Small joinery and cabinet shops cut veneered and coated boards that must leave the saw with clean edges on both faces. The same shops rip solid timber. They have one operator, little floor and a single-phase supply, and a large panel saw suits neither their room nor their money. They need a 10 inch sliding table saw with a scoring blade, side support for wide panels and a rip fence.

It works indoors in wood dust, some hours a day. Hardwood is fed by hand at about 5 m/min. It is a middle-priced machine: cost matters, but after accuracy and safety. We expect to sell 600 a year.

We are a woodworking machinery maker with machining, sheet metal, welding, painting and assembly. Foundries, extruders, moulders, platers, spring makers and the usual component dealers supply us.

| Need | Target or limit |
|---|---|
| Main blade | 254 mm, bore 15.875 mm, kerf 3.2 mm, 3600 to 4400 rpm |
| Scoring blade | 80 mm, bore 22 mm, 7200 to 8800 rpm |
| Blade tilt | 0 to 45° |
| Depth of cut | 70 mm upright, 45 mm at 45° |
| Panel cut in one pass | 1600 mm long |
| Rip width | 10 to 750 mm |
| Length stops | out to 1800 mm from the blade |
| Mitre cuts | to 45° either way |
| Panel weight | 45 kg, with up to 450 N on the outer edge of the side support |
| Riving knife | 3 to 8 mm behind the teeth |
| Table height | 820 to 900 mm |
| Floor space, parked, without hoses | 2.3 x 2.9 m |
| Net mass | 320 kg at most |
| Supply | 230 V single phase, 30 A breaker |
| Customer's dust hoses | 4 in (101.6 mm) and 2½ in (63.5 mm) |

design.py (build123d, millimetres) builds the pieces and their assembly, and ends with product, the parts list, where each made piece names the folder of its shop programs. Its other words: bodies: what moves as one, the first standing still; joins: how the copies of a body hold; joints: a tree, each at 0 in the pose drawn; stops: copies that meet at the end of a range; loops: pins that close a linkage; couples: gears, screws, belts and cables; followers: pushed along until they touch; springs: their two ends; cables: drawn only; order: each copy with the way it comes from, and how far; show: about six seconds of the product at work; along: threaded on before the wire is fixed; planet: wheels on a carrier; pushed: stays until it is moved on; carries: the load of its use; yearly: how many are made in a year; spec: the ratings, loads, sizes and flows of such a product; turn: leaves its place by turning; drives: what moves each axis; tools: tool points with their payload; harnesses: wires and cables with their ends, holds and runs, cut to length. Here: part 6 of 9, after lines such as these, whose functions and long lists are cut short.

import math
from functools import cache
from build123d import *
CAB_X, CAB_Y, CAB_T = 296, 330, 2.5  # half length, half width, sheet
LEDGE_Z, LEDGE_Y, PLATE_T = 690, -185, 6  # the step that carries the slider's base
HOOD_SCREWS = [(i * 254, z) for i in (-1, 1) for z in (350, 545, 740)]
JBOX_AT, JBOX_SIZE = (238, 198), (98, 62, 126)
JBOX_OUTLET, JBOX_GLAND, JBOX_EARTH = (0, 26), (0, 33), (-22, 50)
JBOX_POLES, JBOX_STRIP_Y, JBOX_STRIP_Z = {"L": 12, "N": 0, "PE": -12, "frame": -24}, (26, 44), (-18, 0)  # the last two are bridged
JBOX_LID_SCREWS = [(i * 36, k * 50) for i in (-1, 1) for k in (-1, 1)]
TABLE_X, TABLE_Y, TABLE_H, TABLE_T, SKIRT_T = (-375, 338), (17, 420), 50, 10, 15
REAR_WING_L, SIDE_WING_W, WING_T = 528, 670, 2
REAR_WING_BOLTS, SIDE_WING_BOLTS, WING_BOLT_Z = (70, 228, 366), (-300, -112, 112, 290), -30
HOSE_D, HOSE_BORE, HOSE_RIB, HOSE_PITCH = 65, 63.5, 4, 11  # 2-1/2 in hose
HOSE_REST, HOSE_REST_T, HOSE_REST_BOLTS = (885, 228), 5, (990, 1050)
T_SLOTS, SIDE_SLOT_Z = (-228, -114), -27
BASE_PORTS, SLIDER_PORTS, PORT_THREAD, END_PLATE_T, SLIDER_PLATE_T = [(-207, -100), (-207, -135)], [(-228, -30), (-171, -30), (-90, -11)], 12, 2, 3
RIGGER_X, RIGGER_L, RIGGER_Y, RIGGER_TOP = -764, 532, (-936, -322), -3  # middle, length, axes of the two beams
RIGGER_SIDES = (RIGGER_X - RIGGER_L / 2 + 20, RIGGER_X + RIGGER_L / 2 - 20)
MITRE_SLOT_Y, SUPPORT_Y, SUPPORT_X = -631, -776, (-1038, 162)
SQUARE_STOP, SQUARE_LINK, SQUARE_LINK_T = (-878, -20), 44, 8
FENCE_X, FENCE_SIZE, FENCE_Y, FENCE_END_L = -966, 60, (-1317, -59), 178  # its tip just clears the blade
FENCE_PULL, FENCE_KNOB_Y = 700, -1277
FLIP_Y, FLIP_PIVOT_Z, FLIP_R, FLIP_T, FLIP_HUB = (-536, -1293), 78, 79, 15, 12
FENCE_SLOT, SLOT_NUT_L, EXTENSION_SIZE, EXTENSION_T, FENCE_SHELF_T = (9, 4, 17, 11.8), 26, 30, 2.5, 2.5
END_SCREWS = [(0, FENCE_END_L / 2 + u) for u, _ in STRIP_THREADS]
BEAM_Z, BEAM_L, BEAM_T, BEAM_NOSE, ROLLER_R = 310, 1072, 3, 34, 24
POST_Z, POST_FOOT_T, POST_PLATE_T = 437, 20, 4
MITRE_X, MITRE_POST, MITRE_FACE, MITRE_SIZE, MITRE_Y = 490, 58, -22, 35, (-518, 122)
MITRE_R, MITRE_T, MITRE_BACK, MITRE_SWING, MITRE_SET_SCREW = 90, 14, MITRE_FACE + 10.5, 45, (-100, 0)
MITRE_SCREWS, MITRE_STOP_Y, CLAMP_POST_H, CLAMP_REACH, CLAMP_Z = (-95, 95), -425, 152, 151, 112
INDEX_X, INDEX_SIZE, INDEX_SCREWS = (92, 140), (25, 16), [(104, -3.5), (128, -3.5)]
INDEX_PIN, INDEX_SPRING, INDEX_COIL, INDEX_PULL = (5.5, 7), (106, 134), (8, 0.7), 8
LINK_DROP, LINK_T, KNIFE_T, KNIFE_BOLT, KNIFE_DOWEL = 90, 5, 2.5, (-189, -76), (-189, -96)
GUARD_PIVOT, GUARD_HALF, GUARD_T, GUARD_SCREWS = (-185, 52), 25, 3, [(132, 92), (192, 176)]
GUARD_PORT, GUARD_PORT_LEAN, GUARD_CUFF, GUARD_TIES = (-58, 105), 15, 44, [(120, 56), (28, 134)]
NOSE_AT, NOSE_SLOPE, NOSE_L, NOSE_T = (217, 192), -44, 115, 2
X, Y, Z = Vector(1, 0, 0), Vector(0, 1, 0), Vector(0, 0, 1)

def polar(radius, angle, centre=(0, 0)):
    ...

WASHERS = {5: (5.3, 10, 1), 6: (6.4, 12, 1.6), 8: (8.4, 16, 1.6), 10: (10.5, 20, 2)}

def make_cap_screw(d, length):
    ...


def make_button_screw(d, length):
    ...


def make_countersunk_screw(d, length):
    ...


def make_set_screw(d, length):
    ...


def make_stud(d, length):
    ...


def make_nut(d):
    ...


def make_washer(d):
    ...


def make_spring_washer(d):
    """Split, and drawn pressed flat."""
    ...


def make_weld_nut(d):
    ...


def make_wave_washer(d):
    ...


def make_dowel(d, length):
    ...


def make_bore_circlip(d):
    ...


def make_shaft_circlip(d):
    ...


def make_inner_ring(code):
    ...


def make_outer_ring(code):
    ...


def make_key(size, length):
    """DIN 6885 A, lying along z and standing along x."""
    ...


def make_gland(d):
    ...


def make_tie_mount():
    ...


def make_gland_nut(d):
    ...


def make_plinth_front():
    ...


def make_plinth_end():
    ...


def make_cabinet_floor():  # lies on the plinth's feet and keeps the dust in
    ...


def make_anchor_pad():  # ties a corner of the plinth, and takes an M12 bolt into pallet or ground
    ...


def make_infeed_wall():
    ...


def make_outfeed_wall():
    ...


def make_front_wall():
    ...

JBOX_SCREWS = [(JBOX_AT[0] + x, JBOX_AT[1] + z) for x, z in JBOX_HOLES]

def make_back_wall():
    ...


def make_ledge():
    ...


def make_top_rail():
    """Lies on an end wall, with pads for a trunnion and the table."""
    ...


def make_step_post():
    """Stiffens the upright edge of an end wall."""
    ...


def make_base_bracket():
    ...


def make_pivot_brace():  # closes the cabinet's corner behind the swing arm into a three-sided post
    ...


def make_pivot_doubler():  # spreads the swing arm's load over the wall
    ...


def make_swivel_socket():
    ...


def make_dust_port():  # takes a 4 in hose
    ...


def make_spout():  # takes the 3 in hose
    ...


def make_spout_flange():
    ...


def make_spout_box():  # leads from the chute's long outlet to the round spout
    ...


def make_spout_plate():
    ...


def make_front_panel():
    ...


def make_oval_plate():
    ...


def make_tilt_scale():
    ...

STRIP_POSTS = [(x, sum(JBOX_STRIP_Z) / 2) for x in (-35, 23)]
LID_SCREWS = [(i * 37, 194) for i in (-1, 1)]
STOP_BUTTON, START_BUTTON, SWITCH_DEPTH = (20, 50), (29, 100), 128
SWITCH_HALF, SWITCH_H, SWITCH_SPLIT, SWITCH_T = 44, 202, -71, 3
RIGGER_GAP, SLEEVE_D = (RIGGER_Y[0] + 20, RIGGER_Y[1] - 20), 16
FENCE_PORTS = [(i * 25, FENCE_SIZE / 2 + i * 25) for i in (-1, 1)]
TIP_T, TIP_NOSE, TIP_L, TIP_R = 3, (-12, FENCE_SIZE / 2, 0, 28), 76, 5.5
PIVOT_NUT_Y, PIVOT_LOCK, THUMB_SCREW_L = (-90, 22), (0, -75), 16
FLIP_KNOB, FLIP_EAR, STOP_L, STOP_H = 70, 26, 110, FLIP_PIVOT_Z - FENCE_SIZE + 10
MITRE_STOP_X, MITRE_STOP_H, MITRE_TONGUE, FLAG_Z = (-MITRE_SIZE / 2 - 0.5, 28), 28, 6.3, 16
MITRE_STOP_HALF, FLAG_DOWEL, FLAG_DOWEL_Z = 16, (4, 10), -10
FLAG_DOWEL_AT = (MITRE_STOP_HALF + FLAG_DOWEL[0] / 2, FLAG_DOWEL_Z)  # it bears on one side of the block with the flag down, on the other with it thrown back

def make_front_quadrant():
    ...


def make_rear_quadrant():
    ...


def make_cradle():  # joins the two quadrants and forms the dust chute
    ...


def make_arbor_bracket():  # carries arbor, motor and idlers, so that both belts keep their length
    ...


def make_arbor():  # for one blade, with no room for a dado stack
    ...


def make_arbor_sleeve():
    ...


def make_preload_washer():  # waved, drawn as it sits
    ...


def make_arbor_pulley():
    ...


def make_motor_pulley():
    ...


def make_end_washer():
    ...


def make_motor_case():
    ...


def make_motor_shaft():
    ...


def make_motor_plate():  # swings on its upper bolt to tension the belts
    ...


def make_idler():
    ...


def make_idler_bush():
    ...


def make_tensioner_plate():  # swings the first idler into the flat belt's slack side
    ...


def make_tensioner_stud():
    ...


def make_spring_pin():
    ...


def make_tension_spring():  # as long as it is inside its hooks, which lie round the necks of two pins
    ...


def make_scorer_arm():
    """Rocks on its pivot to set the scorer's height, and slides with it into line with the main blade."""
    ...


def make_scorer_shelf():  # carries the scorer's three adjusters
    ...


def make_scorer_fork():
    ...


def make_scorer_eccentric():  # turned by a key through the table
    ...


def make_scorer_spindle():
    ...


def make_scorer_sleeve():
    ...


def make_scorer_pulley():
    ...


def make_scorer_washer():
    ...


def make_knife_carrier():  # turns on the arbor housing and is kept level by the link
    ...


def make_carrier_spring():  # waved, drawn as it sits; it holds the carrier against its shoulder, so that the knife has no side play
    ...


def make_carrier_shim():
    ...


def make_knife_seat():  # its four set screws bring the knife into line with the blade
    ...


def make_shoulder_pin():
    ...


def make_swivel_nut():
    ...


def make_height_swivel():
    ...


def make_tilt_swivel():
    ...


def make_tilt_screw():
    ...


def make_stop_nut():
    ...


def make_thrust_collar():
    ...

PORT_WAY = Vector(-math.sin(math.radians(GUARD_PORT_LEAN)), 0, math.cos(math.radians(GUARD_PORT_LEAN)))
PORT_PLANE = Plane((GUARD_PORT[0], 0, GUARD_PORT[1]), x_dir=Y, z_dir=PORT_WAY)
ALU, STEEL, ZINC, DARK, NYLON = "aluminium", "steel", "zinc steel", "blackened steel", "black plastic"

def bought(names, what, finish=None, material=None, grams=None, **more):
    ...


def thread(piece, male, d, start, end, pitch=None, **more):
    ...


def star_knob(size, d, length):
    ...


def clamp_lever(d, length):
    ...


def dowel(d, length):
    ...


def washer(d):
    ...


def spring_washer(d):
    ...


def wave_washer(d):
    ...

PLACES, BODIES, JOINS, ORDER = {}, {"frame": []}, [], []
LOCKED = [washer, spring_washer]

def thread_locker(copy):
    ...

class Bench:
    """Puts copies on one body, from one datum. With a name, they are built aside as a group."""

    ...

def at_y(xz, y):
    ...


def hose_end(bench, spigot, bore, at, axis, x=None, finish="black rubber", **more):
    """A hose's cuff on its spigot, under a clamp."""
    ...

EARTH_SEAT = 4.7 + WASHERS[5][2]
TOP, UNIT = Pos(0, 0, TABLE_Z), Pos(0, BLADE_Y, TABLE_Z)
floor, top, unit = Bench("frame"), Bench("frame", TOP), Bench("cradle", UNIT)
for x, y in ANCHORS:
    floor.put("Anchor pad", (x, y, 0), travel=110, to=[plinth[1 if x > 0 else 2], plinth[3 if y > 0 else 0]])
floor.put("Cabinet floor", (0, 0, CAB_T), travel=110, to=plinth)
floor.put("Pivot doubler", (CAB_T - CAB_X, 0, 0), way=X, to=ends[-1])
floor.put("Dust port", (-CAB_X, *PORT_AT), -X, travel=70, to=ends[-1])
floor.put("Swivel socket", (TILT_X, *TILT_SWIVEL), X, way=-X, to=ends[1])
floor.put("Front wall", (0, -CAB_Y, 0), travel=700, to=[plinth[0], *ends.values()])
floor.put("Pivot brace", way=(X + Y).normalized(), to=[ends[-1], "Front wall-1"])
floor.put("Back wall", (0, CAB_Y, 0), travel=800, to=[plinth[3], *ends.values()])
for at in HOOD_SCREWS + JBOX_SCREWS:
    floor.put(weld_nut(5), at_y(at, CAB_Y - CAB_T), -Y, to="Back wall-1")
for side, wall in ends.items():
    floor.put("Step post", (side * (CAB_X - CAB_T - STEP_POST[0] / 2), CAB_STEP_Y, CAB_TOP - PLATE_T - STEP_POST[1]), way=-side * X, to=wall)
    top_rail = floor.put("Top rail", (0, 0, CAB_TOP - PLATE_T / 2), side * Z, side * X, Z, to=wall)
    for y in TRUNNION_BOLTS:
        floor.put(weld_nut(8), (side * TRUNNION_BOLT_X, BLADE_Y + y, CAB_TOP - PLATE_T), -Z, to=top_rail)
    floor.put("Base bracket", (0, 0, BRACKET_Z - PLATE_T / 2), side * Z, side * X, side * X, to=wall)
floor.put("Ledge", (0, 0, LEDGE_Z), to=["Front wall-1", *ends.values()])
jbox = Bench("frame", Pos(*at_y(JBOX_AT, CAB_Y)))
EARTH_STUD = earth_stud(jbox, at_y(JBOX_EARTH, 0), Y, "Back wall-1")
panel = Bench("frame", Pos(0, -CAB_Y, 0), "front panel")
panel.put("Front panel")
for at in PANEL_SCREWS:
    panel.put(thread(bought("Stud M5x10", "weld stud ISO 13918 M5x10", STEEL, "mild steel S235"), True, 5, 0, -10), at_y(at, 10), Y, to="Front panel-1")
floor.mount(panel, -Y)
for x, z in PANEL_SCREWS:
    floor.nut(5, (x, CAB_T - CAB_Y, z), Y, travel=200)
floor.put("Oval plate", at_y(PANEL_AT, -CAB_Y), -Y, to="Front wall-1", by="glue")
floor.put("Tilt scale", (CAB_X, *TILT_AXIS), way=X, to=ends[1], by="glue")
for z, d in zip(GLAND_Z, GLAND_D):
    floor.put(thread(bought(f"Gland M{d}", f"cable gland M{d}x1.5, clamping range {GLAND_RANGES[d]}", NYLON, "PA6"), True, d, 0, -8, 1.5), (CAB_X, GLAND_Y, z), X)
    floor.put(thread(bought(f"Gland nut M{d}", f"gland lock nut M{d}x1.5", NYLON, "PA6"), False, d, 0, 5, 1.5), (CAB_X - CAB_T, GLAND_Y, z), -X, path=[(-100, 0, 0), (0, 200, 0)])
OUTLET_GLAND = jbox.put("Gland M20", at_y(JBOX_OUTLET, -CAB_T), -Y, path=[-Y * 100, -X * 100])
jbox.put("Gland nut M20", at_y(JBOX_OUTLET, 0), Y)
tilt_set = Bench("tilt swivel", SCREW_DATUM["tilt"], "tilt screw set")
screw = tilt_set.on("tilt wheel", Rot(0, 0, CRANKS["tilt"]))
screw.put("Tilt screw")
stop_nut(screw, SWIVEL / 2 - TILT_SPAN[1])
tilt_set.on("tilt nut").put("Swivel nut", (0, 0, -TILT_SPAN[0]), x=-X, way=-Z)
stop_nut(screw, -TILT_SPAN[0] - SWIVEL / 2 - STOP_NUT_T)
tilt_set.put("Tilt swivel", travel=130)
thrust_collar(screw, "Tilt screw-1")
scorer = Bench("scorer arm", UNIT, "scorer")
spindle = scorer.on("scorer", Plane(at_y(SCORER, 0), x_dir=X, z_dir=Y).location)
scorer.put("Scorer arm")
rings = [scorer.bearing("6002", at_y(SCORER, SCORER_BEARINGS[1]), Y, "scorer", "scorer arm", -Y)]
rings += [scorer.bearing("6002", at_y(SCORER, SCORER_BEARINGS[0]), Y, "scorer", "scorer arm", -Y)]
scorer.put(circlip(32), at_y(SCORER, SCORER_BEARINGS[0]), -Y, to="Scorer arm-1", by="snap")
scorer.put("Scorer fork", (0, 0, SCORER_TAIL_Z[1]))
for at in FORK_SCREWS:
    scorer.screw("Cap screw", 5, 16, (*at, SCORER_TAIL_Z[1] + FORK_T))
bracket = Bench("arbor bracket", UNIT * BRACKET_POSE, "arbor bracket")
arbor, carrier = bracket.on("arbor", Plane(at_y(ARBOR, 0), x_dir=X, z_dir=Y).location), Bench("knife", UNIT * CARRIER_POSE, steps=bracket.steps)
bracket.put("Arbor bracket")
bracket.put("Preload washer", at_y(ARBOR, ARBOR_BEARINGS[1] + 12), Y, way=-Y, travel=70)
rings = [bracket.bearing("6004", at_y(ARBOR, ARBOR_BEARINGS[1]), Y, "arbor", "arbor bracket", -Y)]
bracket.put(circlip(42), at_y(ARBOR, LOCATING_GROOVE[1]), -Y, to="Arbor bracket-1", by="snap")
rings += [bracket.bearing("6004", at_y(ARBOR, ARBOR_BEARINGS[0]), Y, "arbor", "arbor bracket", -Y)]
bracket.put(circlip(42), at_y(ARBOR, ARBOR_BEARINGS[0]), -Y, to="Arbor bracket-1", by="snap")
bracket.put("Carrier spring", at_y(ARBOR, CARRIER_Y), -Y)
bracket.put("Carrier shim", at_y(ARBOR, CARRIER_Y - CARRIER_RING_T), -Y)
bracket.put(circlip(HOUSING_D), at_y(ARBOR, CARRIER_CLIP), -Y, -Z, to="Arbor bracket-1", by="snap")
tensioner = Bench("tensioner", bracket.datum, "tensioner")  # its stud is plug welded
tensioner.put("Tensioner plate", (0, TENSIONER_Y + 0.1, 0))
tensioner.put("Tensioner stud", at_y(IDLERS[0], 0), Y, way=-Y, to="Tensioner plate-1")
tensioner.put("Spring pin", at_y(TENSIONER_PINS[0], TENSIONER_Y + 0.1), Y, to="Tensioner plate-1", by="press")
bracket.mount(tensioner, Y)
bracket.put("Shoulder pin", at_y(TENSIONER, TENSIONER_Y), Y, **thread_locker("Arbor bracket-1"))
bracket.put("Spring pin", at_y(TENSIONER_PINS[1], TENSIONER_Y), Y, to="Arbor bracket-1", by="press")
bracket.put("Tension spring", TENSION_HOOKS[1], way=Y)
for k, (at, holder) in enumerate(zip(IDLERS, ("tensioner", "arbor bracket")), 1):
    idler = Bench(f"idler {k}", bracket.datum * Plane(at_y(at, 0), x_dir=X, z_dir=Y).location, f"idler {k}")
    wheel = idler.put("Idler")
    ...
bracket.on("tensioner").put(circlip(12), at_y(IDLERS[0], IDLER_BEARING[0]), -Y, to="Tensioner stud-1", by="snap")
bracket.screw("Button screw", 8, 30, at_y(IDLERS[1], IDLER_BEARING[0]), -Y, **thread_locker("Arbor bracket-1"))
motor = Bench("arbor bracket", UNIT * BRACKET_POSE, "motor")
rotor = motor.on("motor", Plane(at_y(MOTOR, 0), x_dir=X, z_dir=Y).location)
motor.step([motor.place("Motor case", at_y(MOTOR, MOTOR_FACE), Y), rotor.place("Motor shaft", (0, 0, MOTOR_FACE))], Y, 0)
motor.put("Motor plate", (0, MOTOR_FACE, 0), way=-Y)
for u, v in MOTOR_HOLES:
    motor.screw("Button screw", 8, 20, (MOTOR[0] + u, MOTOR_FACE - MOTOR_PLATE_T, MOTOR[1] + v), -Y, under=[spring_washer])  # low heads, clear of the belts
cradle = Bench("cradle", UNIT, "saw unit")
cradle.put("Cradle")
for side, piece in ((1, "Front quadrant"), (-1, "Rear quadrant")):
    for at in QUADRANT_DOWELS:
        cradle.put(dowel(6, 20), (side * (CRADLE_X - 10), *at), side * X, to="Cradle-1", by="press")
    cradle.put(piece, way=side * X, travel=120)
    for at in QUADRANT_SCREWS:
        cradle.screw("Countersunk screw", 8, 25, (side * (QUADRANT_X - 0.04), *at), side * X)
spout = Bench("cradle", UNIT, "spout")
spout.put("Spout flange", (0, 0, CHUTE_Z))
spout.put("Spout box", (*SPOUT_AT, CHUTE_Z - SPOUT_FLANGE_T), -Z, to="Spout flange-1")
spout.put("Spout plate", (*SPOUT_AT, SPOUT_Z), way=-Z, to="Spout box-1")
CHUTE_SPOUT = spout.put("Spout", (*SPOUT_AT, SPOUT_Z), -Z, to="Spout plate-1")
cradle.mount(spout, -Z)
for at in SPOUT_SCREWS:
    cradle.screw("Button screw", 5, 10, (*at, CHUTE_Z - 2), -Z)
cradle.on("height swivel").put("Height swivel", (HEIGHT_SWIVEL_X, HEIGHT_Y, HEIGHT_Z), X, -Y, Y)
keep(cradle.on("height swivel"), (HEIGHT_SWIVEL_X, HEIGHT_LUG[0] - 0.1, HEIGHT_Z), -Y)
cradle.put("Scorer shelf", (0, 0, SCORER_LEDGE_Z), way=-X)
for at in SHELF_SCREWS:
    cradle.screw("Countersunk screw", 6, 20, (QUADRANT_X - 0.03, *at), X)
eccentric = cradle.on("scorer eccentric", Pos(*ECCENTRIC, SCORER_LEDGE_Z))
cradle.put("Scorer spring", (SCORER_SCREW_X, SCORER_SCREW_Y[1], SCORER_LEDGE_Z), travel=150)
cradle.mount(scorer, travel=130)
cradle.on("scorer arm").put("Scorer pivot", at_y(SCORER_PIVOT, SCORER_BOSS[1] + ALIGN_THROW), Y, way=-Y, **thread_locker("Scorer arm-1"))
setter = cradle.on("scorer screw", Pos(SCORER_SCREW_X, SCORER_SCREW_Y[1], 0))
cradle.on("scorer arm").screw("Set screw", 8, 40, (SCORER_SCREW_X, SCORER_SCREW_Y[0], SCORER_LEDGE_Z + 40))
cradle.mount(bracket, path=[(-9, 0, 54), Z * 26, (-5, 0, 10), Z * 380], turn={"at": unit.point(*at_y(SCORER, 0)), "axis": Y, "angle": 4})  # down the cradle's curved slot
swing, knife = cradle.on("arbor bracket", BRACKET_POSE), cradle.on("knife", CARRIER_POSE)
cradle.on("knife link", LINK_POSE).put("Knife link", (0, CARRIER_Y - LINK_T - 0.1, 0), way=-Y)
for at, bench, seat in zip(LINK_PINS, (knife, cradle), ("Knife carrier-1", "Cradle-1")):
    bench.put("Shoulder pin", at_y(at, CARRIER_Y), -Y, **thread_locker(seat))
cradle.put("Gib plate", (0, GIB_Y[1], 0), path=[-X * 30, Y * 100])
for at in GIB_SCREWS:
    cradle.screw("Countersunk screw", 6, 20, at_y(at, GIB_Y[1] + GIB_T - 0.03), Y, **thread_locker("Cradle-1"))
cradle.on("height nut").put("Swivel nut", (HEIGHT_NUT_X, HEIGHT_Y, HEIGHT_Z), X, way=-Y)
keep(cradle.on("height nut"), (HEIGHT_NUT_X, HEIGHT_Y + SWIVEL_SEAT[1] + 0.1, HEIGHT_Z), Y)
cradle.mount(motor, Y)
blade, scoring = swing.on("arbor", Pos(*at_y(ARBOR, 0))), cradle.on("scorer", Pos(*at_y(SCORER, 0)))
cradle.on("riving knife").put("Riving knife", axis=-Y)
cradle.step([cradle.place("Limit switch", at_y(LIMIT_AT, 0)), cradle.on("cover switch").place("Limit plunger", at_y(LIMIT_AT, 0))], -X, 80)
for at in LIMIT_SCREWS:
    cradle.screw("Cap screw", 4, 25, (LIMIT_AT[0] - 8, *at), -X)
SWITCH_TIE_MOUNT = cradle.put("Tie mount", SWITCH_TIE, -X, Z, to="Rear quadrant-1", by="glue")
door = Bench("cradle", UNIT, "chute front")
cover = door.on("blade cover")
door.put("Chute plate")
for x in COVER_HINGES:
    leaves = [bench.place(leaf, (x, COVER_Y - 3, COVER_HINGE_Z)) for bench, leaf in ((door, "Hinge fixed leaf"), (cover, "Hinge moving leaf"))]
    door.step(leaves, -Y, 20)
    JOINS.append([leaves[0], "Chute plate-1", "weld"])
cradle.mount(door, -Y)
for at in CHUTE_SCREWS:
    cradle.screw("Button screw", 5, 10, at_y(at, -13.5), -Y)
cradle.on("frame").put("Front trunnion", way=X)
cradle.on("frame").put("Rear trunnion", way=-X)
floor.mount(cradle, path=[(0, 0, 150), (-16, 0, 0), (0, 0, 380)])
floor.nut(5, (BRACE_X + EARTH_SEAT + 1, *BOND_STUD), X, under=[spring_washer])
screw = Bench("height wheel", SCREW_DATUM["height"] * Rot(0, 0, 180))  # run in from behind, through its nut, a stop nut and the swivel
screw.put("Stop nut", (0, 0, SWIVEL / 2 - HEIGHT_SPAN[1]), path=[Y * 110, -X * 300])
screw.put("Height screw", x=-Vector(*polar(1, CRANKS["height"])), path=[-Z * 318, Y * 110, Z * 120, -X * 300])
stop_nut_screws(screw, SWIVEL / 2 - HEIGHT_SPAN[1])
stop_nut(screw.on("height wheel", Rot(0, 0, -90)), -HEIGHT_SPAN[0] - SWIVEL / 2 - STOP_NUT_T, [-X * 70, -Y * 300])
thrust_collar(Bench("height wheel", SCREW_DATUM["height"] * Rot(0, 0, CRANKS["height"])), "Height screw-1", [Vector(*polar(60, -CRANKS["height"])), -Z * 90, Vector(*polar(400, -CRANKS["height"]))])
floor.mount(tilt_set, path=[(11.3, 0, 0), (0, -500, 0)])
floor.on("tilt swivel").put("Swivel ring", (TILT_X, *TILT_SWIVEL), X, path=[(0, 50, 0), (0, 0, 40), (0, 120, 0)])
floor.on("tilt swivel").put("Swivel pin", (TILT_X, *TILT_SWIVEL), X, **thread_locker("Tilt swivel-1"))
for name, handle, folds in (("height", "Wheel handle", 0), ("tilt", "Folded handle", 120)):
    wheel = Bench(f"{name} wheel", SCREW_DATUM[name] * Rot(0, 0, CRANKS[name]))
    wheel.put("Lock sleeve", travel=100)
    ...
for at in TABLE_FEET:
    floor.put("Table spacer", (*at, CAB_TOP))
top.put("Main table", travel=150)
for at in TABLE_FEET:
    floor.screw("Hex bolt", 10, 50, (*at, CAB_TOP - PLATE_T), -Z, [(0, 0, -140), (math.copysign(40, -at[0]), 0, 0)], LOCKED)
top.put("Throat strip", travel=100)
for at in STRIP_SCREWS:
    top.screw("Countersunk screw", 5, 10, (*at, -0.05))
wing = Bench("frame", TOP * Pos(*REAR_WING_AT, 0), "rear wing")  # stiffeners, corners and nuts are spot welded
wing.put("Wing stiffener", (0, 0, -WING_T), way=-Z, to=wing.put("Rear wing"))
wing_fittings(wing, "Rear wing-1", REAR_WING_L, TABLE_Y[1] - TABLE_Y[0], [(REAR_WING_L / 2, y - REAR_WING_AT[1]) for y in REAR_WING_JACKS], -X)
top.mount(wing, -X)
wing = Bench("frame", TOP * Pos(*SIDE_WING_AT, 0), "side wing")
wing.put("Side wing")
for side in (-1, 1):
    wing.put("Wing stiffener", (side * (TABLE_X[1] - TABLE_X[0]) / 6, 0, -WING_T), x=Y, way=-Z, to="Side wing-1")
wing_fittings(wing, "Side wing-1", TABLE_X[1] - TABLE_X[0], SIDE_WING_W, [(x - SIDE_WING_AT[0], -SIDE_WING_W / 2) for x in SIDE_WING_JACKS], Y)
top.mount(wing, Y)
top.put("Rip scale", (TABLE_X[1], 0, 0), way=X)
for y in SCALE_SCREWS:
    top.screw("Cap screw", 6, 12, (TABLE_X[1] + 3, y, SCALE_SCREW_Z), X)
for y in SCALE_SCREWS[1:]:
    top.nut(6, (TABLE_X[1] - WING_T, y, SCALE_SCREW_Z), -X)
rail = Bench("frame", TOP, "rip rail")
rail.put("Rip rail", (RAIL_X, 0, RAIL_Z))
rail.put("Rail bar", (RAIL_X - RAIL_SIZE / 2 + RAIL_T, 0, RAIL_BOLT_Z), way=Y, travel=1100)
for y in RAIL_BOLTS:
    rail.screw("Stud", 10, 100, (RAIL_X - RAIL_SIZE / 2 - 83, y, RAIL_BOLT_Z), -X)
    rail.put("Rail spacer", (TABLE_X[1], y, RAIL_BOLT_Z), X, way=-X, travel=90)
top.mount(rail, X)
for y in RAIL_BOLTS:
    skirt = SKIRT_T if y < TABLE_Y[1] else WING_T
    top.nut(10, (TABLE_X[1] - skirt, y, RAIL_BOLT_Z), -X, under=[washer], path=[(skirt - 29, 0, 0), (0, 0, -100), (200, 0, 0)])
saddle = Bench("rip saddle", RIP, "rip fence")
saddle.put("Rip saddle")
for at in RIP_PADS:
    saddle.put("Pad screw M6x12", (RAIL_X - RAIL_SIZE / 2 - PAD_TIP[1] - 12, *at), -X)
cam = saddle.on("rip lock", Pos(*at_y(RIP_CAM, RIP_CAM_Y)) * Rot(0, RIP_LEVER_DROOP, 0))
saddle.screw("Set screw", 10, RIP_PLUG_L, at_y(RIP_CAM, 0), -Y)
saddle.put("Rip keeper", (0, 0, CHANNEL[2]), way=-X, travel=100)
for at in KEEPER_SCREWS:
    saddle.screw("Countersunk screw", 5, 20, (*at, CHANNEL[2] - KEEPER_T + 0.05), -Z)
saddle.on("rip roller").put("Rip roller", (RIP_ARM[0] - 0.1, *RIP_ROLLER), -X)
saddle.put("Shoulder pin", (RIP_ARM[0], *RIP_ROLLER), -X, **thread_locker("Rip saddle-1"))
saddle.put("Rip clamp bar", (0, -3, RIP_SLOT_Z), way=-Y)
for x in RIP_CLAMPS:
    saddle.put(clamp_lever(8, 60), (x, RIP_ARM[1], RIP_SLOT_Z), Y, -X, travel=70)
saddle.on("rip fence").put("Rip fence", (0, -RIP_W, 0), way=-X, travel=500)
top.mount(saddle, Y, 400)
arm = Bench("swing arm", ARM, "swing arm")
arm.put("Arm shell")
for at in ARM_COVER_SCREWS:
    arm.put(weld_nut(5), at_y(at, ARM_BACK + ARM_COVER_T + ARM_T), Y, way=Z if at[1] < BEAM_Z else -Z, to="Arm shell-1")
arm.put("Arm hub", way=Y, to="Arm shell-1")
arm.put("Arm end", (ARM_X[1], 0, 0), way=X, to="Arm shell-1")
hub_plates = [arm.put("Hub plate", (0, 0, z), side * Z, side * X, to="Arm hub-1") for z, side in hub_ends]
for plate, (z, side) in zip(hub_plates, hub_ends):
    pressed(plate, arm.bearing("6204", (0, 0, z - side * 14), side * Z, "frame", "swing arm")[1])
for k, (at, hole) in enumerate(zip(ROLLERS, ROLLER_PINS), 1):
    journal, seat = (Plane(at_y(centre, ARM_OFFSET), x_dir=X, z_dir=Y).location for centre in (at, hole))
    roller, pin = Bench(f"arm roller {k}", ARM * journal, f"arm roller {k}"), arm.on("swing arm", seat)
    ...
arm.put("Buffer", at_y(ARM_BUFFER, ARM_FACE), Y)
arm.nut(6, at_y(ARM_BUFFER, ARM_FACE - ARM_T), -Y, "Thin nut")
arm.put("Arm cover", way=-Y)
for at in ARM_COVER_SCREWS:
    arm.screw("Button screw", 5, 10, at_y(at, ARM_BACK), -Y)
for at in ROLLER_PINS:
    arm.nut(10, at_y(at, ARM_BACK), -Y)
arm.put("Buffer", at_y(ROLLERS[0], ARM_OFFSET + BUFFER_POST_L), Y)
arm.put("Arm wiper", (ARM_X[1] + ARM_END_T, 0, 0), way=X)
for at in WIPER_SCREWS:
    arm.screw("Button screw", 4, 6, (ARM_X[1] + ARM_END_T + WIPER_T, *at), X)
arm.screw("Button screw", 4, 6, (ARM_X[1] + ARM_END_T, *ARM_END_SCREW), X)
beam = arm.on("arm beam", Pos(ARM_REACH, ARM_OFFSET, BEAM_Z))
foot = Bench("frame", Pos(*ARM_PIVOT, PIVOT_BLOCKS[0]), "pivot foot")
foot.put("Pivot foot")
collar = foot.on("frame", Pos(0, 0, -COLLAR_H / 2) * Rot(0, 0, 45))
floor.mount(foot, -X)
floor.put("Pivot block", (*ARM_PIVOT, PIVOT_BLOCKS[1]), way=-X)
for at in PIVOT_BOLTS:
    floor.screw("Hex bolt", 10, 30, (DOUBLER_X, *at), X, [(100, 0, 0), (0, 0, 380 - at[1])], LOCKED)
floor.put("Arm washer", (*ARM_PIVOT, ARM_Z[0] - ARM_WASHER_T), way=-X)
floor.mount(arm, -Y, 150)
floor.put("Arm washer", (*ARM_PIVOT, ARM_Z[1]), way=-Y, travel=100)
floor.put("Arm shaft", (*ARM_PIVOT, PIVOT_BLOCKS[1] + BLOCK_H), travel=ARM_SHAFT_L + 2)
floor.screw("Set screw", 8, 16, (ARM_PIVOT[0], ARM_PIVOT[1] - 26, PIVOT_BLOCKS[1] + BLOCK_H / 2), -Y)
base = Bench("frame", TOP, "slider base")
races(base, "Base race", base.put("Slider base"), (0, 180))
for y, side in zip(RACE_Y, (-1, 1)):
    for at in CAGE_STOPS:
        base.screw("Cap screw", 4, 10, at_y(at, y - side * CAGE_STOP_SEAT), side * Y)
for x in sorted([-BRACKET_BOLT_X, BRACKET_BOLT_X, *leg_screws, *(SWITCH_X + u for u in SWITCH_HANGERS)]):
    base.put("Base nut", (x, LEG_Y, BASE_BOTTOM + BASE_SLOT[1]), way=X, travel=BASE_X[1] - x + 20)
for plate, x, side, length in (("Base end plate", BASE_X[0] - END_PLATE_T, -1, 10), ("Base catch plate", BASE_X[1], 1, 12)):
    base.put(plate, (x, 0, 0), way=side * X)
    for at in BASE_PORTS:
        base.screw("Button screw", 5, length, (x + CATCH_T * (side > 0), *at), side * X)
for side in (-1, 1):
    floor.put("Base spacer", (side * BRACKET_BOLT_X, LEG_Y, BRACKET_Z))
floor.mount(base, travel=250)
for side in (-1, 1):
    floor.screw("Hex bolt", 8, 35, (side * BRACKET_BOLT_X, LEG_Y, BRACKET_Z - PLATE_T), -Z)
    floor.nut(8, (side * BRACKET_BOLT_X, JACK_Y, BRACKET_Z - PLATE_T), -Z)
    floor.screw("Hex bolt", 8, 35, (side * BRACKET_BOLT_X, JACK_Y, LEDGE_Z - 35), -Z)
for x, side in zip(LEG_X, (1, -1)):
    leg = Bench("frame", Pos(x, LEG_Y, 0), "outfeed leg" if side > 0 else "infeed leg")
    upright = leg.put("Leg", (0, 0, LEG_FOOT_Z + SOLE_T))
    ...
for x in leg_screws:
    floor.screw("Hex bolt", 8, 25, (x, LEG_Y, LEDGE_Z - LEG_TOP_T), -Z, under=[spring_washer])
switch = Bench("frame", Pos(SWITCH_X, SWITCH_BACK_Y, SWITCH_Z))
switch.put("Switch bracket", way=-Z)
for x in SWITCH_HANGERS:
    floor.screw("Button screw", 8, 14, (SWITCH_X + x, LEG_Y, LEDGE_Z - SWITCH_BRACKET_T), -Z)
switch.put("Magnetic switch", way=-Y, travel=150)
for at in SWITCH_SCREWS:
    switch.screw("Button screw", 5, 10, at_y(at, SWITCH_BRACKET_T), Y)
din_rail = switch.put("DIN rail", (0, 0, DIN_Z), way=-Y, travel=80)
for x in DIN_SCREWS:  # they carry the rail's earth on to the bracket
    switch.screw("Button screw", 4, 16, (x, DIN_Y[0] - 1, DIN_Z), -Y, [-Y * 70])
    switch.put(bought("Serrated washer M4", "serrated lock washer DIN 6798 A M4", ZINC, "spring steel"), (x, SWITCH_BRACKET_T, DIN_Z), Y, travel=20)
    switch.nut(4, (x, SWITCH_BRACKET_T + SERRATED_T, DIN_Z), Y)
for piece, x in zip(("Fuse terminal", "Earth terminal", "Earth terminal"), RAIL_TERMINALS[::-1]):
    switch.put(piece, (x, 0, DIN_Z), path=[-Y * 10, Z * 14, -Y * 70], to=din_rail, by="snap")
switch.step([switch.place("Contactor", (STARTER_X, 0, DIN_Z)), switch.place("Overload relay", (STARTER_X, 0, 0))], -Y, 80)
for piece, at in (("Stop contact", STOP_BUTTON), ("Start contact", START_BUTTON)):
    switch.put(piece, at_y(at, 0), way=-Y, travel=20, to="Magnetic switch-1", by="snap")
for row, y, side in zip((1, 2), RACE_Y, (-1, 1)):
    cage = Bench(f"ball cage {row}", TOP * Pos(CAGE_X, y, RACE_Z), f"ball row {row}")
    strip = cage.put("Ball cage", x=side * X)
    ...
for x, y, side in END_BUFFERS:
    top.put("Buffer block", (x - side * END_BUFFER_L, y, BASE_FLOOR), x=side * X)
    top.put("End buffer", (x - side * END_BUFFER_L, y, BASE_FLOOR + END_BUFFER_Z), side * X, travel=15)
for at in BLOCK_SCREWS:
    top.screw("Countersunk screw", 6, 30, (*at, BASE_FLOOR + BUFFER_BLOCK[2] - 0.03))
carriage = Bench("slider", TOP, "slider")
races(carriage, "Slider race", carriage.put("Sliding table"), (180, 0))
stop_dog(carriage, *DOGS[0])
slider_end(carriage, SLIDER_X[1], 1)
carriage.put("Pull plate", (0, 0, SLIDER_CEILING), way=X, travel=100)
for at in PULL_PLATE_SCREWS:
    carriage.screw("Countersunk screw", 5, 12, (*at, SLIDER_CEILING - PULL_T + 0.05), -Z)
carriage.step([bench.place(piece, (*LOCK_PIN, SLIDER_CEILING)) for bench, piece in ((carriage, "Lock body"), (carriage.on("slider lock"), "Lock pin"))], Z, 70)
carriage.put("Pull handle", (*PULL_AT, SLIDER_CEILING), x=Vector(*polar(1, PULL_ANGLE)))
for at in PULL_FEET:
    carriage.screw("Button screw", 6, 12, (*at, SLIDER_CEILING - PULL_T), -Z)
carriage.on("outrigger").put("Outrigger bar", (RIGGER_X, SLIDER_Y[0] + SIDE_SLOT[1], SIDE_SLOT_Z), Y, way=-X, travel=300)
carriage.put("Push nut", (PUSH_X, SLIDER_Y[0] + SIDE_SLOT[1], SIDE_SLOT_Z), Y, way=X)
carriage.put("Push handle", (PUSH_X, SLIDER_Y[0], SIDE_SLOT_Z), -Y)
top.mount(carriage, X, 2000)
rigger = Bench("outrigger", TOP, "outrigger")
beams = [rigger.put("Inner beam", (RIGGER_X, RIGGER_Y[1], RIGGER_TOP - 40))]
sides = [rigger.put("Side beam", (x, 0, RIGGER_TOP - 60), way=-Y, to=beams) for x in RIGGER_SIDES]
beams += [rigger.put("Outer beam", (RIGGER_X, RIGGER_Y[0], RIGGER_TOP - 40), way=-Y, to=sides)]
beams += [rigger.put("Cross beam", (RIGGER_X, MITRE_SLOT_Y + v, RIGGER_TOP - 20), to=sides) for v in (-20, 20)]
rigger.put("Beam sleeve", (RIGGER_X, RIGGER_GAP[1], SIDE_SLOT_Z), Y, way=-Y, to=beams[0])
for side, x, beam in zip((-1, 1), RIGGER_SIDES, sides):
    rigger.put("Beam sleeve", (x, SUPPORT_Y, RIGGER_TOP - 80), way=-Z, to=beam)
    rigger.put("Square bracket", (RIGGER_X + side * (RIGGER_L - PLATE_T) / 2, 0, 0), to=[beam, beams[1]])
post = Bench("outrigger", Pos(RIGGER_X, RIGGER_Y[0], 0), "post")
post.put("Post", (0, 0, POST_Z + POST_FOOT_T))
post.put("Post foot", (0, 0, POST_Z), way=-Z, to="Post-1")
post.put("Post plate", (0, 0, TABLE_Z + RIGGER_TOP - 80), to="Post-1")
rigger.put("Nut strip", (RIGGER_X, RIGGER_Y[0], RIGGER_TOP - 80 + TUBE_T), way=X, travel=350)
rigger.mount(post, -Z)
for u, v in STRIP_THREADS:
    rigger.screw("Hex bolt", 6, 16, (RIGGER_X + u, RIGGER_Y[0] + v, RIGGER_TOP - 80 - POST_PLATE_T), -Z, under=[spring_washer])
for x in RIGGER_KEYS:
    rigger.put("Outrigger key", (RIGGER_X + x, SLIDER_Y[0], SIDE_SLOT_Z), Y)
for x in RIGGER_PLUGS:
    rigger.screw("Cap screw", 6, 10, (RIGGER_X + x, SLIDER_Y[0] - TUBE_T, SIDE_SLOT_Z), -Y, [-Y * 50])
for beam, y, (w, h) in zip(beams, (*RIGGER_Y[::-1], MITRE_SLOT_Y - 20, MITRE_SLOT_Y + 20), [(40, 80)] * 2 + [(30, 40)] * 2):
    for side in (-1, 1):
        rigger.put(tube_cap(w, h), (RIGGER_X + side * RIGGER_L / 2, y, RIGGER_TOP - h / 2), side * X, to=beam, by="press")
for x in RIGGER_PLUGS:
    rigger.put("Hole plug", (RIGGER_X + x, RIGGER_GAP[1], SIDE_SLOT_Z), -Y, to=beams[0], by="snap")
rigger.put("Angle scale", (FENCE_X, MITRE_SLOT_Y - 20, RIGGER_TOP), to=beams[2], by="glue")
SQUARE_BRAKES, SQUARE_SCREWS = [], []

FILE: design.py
for body, side, lies in (("far square stop", -1, Z), ("near square stop", 1, Y)):
    link = rigger.on(body, Plane((RIGGER_X + side * RIGGER_L / 2, *SQUARE_STOP), x_dir=lies, z_dir=side * X).location)
    link.put("Square link")
    pivot = link.on("outrigger")
    SQUARE_BRAKES.append(pivot.put(wave_washer(8), (0, 0, SQUARE_LINK_T)))
    pivot.screw("Button screw", 8, 25, (0, 0, SQUARE_LINK_T + 0.5))
    pivot.nut(8, (0, 0, -PLATE_T), -Z)
    SQUARE_SCREWS.append(link.screw("Cap screw", 6, 45, (SQUARE_LINK, 0, RIGGER_X - RIGGER_L / 2 - FENCE_X + FENCE_SIZE / 2 + 6), -Z))
    link.nut(6, (SQUARE_LINK, 0, SQUARE_LINK_T))
rigger.on("support bar").put("Support bar", (0, SUPPORT_Y, 0))
rigger.put("Support strip", (0, SUPPORT_Y, RIGGER_TOP - 40 + FENCE_SLOT[1]), way=-X, travel=600)
for x in RIGGER_SIDES:
    rigger.put(star_knob(50, 8, 50), (x, SUPPORT_Y, RIGGER_TOP - 80), -Z)
slider = top.on("slider")
slider.mount(rigger, -Y)
top.on("outrigger").put(washer(10), (RIGGER_X, RIGGER_GAP[1], SIDE_SLOT_Z), -Y)
top.on("outrigger").put(clamp_lever(10, 55), (RIGGER_X, RIGGER_GAP[1] - WASHERS[10][2], SIDE_SLOT_Z), -Y, -Z)
tip = Bench("arm beam", Pos(RIGGER_X, RIGGER_Y[0], 0))
tip.nut(20, (0, 0, BEAM_Z + 40), Z, "Thin nut", way=-Y, travel=80)
tip.put("Post stud", (0, 0, POST_Z), way=-Z, travel=210)
tip.nut(20, (0, 0, BEAM_Z - 40), -Z, "Thin nut", travel=40)

# Crosscut fence with its extension and flip stops
FENCE = TOP * Pos(FENCE_X, 0, 0)
fence = Bench("crosscut fence", FENCE, "crosscut fence")
fence.put("Crosscut fence")
fence.on("fence clamp").put("Fence bolt", (0, MITRE_SLOT_Y, 0), way=Y, travel=800)
REGISTERS = (RIGGER_Y[1] + PIVOT_NUT_Y[0] - SLOT_NUT_L / 2, RIGGER_Y[1] + PIVOT_NUT_Y[1] + SLOT_NUT_L / 2)  # two nuts hold the pivot's between them, where the scale reads true; the first keeps the fence out of the blade
fence.put("Slot nut", (0, REGISTERS[0], FENCE_SLOT[1]), x=Y, way=Y, travel=400)
fence.screw("Set screw", 8, 10, (0, REGISTERS[0], FENCE_SLOT[3] - 10), -Z)
pivot = fence.on("crosscut fence", Pos(0, RIGGER_Y[1], 0))
pivot.put("Pivot nut", way=Y, travel=500)
pivot.put("Fence pivot", way=-Z, travel=20)
pivot.put("Thumb screw", (*PIVOT_LOCK, FENCE_SLOT[3] - THUMB_SCREW_L), -Z, travel=20)
fence.put("Slot nut", (0, REGISTERS[1], FENCE_SLOT[1]), x=Y, way=Y, travel=260)
fence.screw("Set screw", 8, 10, (0, REGISTERS[1], FENCE_SLOT[3] - 10), -Z)
fence.put("Slot nut", (0, FENCE_KNOB_Y, FENCE_SLOT[1]), x=Y, way=-Y)

for k, (y, side) in enumerate(zip(FLIP_Y, (1, -1)), 1):
    stop = Bench(f"stop {k}", FENCE * Plane((0, y, 0), x_dir=side * X, z_dir=Z).location, f"flip stop {k}")
    flip = stop.on(f"flip {k}")
    stop.put("Stop block", (0, 0, FENCE_SIZE))
    flip.put("Flip stop", (0, FLIP_T / 2 + 0.1, FLIP_PIVOT_Z), x=side * X, way=Y)
    flip.nut(8, (0, -FLIP_EAR, FLIP_PIVOT_Z), -Y, "Lock nut", way=Z)
    flip.screw("Stud", 8, 55, (0, FLIP_T, FLIP_PIVOT_Z), Y)
    flip.screw("Set screw", 5, 8, (0, FLIP_T / 2 + 0.1, FLIP_PIVOT_Z + FLIP_HUB))
    stop.put(washer(8), (0, -FLIP_KNOB, FENCE_SIZE + STOP_H))
    stop.put(star_knob(46, 8, 40), (0, -FLIP_KNOB, FENCE_SIZE + STOP_H + WASHERS[8][2]))
    stop.put("Slot nut", (0, -FLIP_KNOB, FENCE_SIZE - FENCE_SLOT[1]), -Z, Y)
    fence.mount(stop, side * Y, 620)
fence.put("Fence tip", (0, FENCE_Y[1], 0), way=Y)
for at in FENCE_PORTS:
    fence.screw("Button screw", 4, 12, at_y(at, FENCE_Y[1] + TIP_T), Y)
extension = Bench("fence extension", FENCE * Pos(0, FENCE_Y[0] - FENCE_END_L, 0), "fence extension")
extension.put("Fence end")
extension.put("Extension bar", (0, 0, FENCE_SIZE / 2), way=Y, travel=200)
extension.put("Nut strip", (0, FENCE_END_L / 2, (FENCE_SIZE - EXTENSION_SIZE) / 2 + EXTENSION_T), x=Y, way=-Y, travel=160)
extension.put("Fence shelf", way=-Z)
for at in END_SCREWS:
    extension.screw("Button screw", 6, 30, (*at, -FENCE_SHELF_T), -Z)
extension.put("Fence cap", way=-Y)
for at in FENCE_PORTS:
    extension.screw("Button screw", 4, 12, at_y(at, -END_PLATE_T), -Y)
fence.mount(extension, -Y, 950)
EXTENSION_KNOB = fence.put(star_knob(46, 8, 25), (0, FENCE_KNOB_Y, -10), -Z)
slider.mount(fence, travel=120)
top.on("crosscut fence").nut(8, (FENCE_X, RIGGER_Y[1], RIGGER_TOP - 80.1), -Z, "Lock nut")
clamp = top.on("fence clamp", Pos(FENCE_X, MITRE_SLOT_Y, RIGGER_TOP - 40))
clamp.put("Fence washer", axis=-Z)
clamp.put("Fence knob", (0, 0, -3), -Z)

# Mitre gauge and hold-down
MITRE = TOP * Pos(MITRE_X, T_SLOTS[1], 0)
gauge = Bench("mitre bar", MITRE, "mitre gauge")
head, fence_x = gauge.on("mitre head"), MITRE_FACE - MITRE_SIZE / 2
gauge.put("Mitre bar")
MITRE_LOCK = gauge.screw("Set screw", 8, 12, (*MITRE_SET_SCREW, -0.7))
head.put("Mitre head")
gauge.put("Shoulder pin", **thread_locker("Mitre bar-1"))
index = Bench("mitre bar", MITRE, "mitre index")
pin = index.on("index pin", Plane((0, *INDEX_PIN), x_dir=Y, z_dir=X).location)
index.put("Mitre index")
index.put("Index spring", (INDEX_SPRING[0], *INDEX_PIN), X, way=-X)
pin.put("Index pin", way=-Z, travel=70)
pin.put("Index knob", (0, 0, INDEX_X[1]))
gauge.mount(index, X)
for at in INDEX_SCREWS:
    gauge.screw("Button screw", 5, 25, (*at, INDEX_SIZE[1]))
head.put("Mitre fence", (fence_x, 0, 0))
for y, angle in zip(MITRE_SCREWS, (170, 92)):
    head.put("Mitre nut", (MITRE_FACE - 2.5, y, MITRE_SIZE / 2), -X, way=Y, travel=MITRE_Y[1] - y + 15)
    head.put("Mitre lever", (MITRE_BACK, y, MITRE_SIZE / 2), X, Vector(0, *polar(1, angle)))
stop = Bench("mitre stop", MITRE * Pos(fence_x, MITRE_STOP_Y, MITRE_SIZE - 0.3), "mitre stop")
stop.put("Mitre stop block")
stop.put("Mitre nut", (0, 0, -2.2), -Z, Y)
stop.put(clamp_lever(6, 35), (0, 0, MITRE_STOP_H), x=Vector(*polar(1, 20)))
flag = Bench("mitre flag", stop.datum * Pos(MITRE_STOP_X[0] - 0.1, 0, FLAG_Z), "mitre flag")
flag.put("Mitre flag")
flag.put(dowel(*FLAG_DOWEL), (-LINK_T, *FLAG_DOWEL_AT), X, to="Mitre flag-1", by="press")
stop.mount(flag, -X)
stop.put("Shoulder pin", (MITRE_STOP_X[0], 0, FLAG_Z), -X, **thread_locker("Mitre stop block-1"))
gauge.mount(stop, -Y, 140)
gauge.put("Clamp post", (MITRE_POST, 0, MITRE_T))
jib = gauge.on("clamp arm", Pos(MITRE_POST, 0, CLAMP_Z))
jib.put("Clamp arm", axis=X, x=Z, way=Z, travel=100)
JIB_SCREW = jib.screw("Set screw", 8, 35, (45.95, 0, 0), X)
hold = jib.on("clamp screw", Pos(-CLAMP_REACH, 0, 0))
hold.put("Clamp pad", (0, 0, -51), way=-Z, travel=20, **thread_locker(hold.put(star_knob(62, 10, 80), (0, 0, 30), travel=90)))
gauge.put(star_knob(68, 10, 20), (MITRE_POST, 0, MITRE_T + CLAMP_POST_H), **thread_locker("Clamp post-1"))
slider.mount(gauge, X, 300)

# Guard, hose and covers
guard = Bench("guard", UNIT)
guard.put("Guard right", way=Y)
guard.put("Guard left", way=-Y)
for at in GUARD_TIES:
    guard.put(bought("Tapping screw 4.2x38", "TAPPING 4.2x38", ZINC), at_y(at, -GUARD_HALF), -Y)
guard.put("Guard nose", at_y(NOSE_AT, 0), Vector(at_y(polar(1, NOSE_SLOPE + 90), 0)), Vector(at_y(polar(1, NOSE_SLOPE), 0)), travel=160)
guard.put(thread(bought("Slotted screw M8x65", "slotted pan head screw ISO 1580 M8x65", ZINC, "bolt steel 23MnB4"), True, 8, -27, -65), at_y(GUARD_SCREWS[0], -GUARD_HALF - NOSE_T), -Y)
guard.nut(8, at_y(GUARD_SCREWS[0], GUARD_HALF + NOSE_T), Y, "Lock nut")
guard.screw("Button screw", 6, 65, at_y(GUARD_SCREWS[1], -GUARD_HALF - NOSE_T), -Y)
guard.nut(6, at_y(GUARD_SCREWS[1], GUARD_HALF + NOSE_T), Y, "Lock nut")
guard.screw("Button screw", 6, 60, at_y(GUARD_PIVOT, GUARD_HALF), Y)  # its low head is on the side that tilts towards the table
guard.nut(6, at_y(GUARD_PIVOT, -GUARD_HALF), -Y, "Lock nut", [washer])
hose_end(guard, "Guard right-1", HOSE_BORE, PORT_PLANE.origin + PORT_WAY * GUARD_CUFF, PORT_WAY, Y, "#c9cacd plastic")
top.put("Hose support", (TABLE_X[0], 0, 0), way=-X)
for y in HOSE_REST_BOLTS:
    top.screw("Hex bolt", 8, 20, (TABLE_X[0] - HOSE_REST_T, y, WING_BOLT_Z), -X)
    top.nut(8, (TABLE_X[0] + WING_T, y, WING_BOLT_Z), X, under=LOCKED)
floor.put("Junction box", at_y(JBOX_AT, CAB_Y), way=Y)
for at in JBOX_SCREWS:
    floor.screw("Button screw", 5, 12, at_y(at, CAB_Y + 3), Y)
jbox.put("Terminal strip", way=Y)
for at in STRIP_POSTS:
    jbox.screw("Button screw", 4, 12, at_y(at, JBOX_STRIP_Y[0] + 3), Y)
INLET_GLAND = jbox.put("Gland M20", (*JBOX_GLAND, -JBOX_SIZE[2] / 2), -Z, travel=12)
INLET_NUT = jbox.put("Gland nut M20", (*JBOX_GLAND, 2.5 - JBOX_SIZE[2] / 2), path=[Z * 12, Y * 60])
jbox.nut(5, at_y(JBOX_EARTH, EARTH_SEAT + 1), Y, under=[spring_washer])
jbox.put("Junction box lid", way=Y)
for at in JBOX_LID_SCREWS:
    jbox.screw("Button screw", 4, 12, at_y(at, JBOX_SIZE[1]), Y)
switch.step([switch.place("Switch lid"), switch.on("stop button").place("Stop button", at_y(STOP_BUTTON, -SWITCH_DEPTH), -Y), switch.on("start button").place("Start button", at_y(START_BUTTON, -SWITCH_DEPTH), -Y)], -Y, 150)
for at in LID_SCREWS:
    switch.screw("Button screw", 4, 12, at_y(at, SWITCH_SPLIT - SWITCH_T), -Y)
floor.put("Motor cover", (0, CAB_Y, 0), way=Y, travel=140)
for at in HOOD_SCREWS:
    floor.screw("Button screw", 5, 10, at_y(at, CAB_Y + 1.5), Y)

if __name__ == "__main__":
    assembly = Compound(children=[
        *[at * make_plinth_front() for at in PLACES["Plinth front"]],  # Plinth front
        *[at * make_plinth_end() for at in PLACES["Plinth end"]],  # Plinth end
        *[at * make_anchor_pad() for at in PLACES["Anchor pad"]],  # Anchor pad
        *[at * make_cabinet_floor() for at in PLACES["Cabinet floor"]],  # Cabinet floor
        *[at * make_infeed_wall() for at in PLACES["Infeed wall"]],  # Infeed wall
        *[at * make_outfeed_wall() for at in PLACES["Outfeed wall"]],  # Outfeed wall
        *[at * make_pivot_doubler() for at in PLACES["Pivot doubler"]],  # Pivot doubler
        *[at * make_dust_port() for at in PLACES["Dust port"]],  # Dust port
        *[at * make_spout() for at in PLACES["Spout"]],  # Spout

        *[at * make_swivel_socket() for at in PLACES["Swivel socket"]],  # Swivel socket
        *[at * make_front_wall() for at in PLACES["Front wall"]],  # Front wall
        *[at * make_pivot_brace() for at in PLACES["Pivot brace"]],  # Pivot brace
        *[at * make_back_wall() for at in PLACES["Back wall"]],  # Back wall
        *[at * make_weld_nut(5) for at in PLACES["Weld nut M5"]],  # Weld nut M5
        *[at * make_step_post() for at in PLACES["Step post"]],  # Step post
        *[at * make_top_rail() for at in PLACES["Top rail"]],  # Top rail
        *[at * make_weld_nut(8) for at in PLACES["Weld nut M8"]],  # Weld nut M8
        *[at * make_base_bracket() for at in PLACES["Base bracket"]],  # Base bracket
        *[at * make_ledge() for at in PLACES["Ledge"]],  # Ledge
        *[at * make_stud(5, 16) for at in PLACES["Stud M5x16"]],  # Stud M5x16
        *[at * make_nut(5) for at in PLACES["Nut M5"]],  # Nut M5
        *[at * make_washer(5) for at in PLACES["Washer M5"]],  # Washer M5
        *[at * make_washer(6) for at in PLACES["Washer M6"]],  # Washer M6
        *[at * make_front_panel() for at in PLACES["Front panel"]],  # Front panel
        *[at * make_stud(5, 10) for at in PLACES["Stud M5x10"]],  # Stud M5x10
        *[at * make_oval_plate() for at in PLACES["Oval plate"]],  # Oval plate
        *[at * make_tilt_scale() for at in PLACES["Tilt scale"]],  # Tilt scale
        *[at * make_gland(20) for at in PLACES["Gland M20"]],  # Gland M20
        *[at * make_gland_nut(20) for at in PLACES["Gland nut M20"]],  # Gland nut M20
        *[at * make_gland(16) for at in PLACES["Gland M16"]],  # Gland M16
        *[at * make_gland_nut(16) for at in PLACES["Gland nut M16"]],  # Gland nut M16
        *[at * make_tie_mount() for at in PLACES["Tie mount"]],  # Tie mount
        *[at * make_tilt_screw() for at in PLACES["Tilt screw"]],  # Tilt screw
        *[at * make_stop_nut() for at in PLACES["Stop nut"]],  # Stop nut
        *[at * make_set_screw(5, 6) for at in PLACES["Set screw M5x6"]],  # Set screw M5x6
        *[at * make_swivel_nut() for at in PLACES["Swivel nut"]],  # Swivel nut
        *[at * make_tilt_swivel() for at in PLACES["Tilt swivel"]],  # Tilt swivel
        *[at * make_thrust_collar() for at in PLACES["Thrust collar"]],  # Thrust collar
        *[at * make_dowel(4, 20) for at in PLACES["Dowel 4x20"]],  # Dowel 4x20
        *[at * make_scorer_arm() for at in PLACES["Scorer arm"]],  # Scorer arm
        *[at * make_inner_ring("6002") for at in PLACES["Inner ring 6002"]],  # Inner ring 6002
        *[at * make_outer_ring("6002") for at in PLACES["Outer ring 6002"]],  # Outer ring 6002
        *[at * make_scorer_sleeve() for at in PLACES["Scorer sleeve"]],  # Scorer sleeve
        *[at * make_bore_circlip(32) for at in PLACES["Bore circlip 32"]],  # Bore circlip 32
        *[at * make_scorer_spindle() for at in PLACES["Scorer spindle"]],  # Scorer spindle
        *[at * make_key(5, 14) for at in PLACES["Key 5x14"]],  # Key 5x14
        *[at * make_scorer_pulley() for at in PLACES["Scorer pulley"]],  # Scorer pulley
        *[at * make_scorer_washer() for at in PLACES["Scorer washer"]],  # Scorer washer
        *[at * make_countersunk_screw(5, 12) for at in PLACES["Countersunk screw M5x12"]],  # Countersunk screw M5x12
        *[at * make_scorer_fork() for at in PLACES["Scorer fork"]],  # Scorer fork
        *[at * make_cap_screw(5, 16) for at in PLACES["Cap screw M5x16"]],  # Cap screw M5x16
        *[at * make_arbor_bracket() for at in PLACES["Arbor bracket"]],  # Arbor bracket
        *[at * make_preload_washer() for at in PLACES["Preload washer"]],  # Preload washer
        *[at * make_inner_ring("6004") for at in PLACES["Inner ring 6004"]],  # Inner ring 6004
        *[at * make_outer_ring("6004") for at in PLACES["Outer ring 6004"]],  # Outer ring 6004
        *[at * make_arbor_sleeve() for at in PLACES["Arbor sleeve"]],  # Arbor sleeve
        *[at * make_bore_circlip(42) for at in PLACES["Bore circlip 42"]],  # Bore circlip 42
        *[at * make_knife_carrier() for at in PLACES["Knife carrier"]],  # Knife carrier
        *[at * make_carrier_spring() for at in PLACES["Carrier spring"]],  # Carrier spring
        *[at * make_carrier_shim() for at in PLACES["Carrier shim"]],  # Carrier shim
        *[at * make_shaft_circlip(55) for at in PLACES["Shaft circlip 55"]],  # Shaft circlip 55
        *[at * make_dowel(10, 30) for at in PLACES["Dowel 10x30"]],  # Dowel 10x30
        *[at * make_knife_seat() for at in PLACES["Knife seat"]],  # Knife seat
        *[at * make_set_screw(5, 10) for at in PLACES["Set screw M5x10"]],  # Set screw M5x10
        *[at * make_arbor() for at in PLACES["Arbor"]],  # Arbor
        *[at * make_key(6, 25) for at in PLACES["Key 6x25"]],  # Key 6x25
        *[at * make_arbor_pulley() for at in PLACES["Arbor pulley"]],  # Arbor pulley
        *[at * make_end_washer() for at in PLACES["End washer"]],  # End washer
        *[at * make_spring_washer(8) for at in PLACES["Spring washer M8"]],  # Spring washer M8
        *[at * make_button_screw(8, 20) for at in PLACES["Button screw M8x20"]],  # Button screw M8x20
        *[at * make_tensioner_plate() for at in PLACES["Tensioner plate"]],  # Tensioner plate
        *[at * make_tensioner_stud() for at in PLACES["Tensioner stud"]],  # Tensioner stud
        *[at * make_spring_pin() for at in PLACES["Spring pin"]],  # Spring pin
        *[at * make_shoulder_pin() for at in PLACES["Shoulder pin"]],  # Shoulder pin
        *[at * make_tension_spring() for at in PLACES["Tension spring"]],  # Tension spring
        *[at * make_idler() for at in PLACES["Idler"]],  # Idler
        *[at * make_inner_ring("6001") for at in PLACES["Inner ring 6001"]],  # Inner ring 6001
        *[at * make_outer_ring("6001") for at in PLACES["Outer ring 6001"]],  # Outer ring 6001
        *[at * make_bore_circlip(28) for at in PLACES["Bore circlip 28"]],  # Bore circlip 28
        *[at * make_idler_bush() for at in PLACES["Idler bush"]],  # Idler bush
        *[at * make_shaft_circlip(12) for at in PLACES["Shaft circlip 12"]],  # Shaft circlip 12
        *[at * make_button_screw(8, 30) for at in PLACES["Button screw M8x30"]],  # Button screw M8x30
        *[at * make_motor_case() for at in PLACES["Motor case"]],  # Motor case
        *[at * make_motor_shaft() for at in PLACES["Motor shaft"]],  # Motor shaft
        *[at * make_motor_plate() for at in PLACES["Motor plate"]],  # Motor plate
        *[at * make_cap_screw(8, 20) for at in PLACES["Cap screw M8x20"]],  # Cap screw M8x20
        *[at * make_key(8, 40) for at in PLACES["Key 8x40"]],  # Key 8x40
        *[at * make_motor_pulley() for at in PLACES["Motor pulley"]],  # Motor pulley
        *[at * make_cradle() for at in PLACES["Cradle"]],  # Cradle
        *[at * make_dowel(6, 20) for at in PLACES["Dowel 6x20"]],  # Dowel 6x20
        *[at * make_front_quadrant() for at in PLACES["Front quadrant"]],  # Front quadrant
        *[at * make_countersunk_screw(8, 25) for at in PLACES["Countersunk screw M8x25"]],  # Countersunk screw M8x25
        *[at * make_rear_quadrant() for at in PLACES["Rear quadrant"]],  # Rear quadrant
        *[at * make_spout_flange() for at in PLACES["Spout flange"]],  # Spout flange
        *[at * make_spout_box() for at in PLACES["Spout box"]],  # Spout box
        *[at * make_spout_plate() for at in PLACES["Spout plate"]],  # Spout plate
        *[at * make_button_screw(5, 10) for at in PLACES["Button screw M5x10"]],  # Button screw M5x10
        *[at * make_height_swivel() for at in PLACES["Height swivel"]],  # Height swivel
        *[at * make_button_screw(8, 16) for at in PLACES["Button screw M8x16"]],  # Button screw M8x16
        *[at * make_scorer_shelf() for at in PLACES["Scorer shelf"]],  # Scorer shelf
        *[at * make_countersunk_screw(6, 20) for at in PLACES["Countersunk screw M6x20"]],  # Countersunk screw M6x20
        *[at * make_scorer_eccentric() for at in PLACES["Scorer eccentric"]],  # Scorer eccentric
        *[at * make_wave_washer(8) for at in PLACES["Wave washer M8"]],  # Wave washer M8
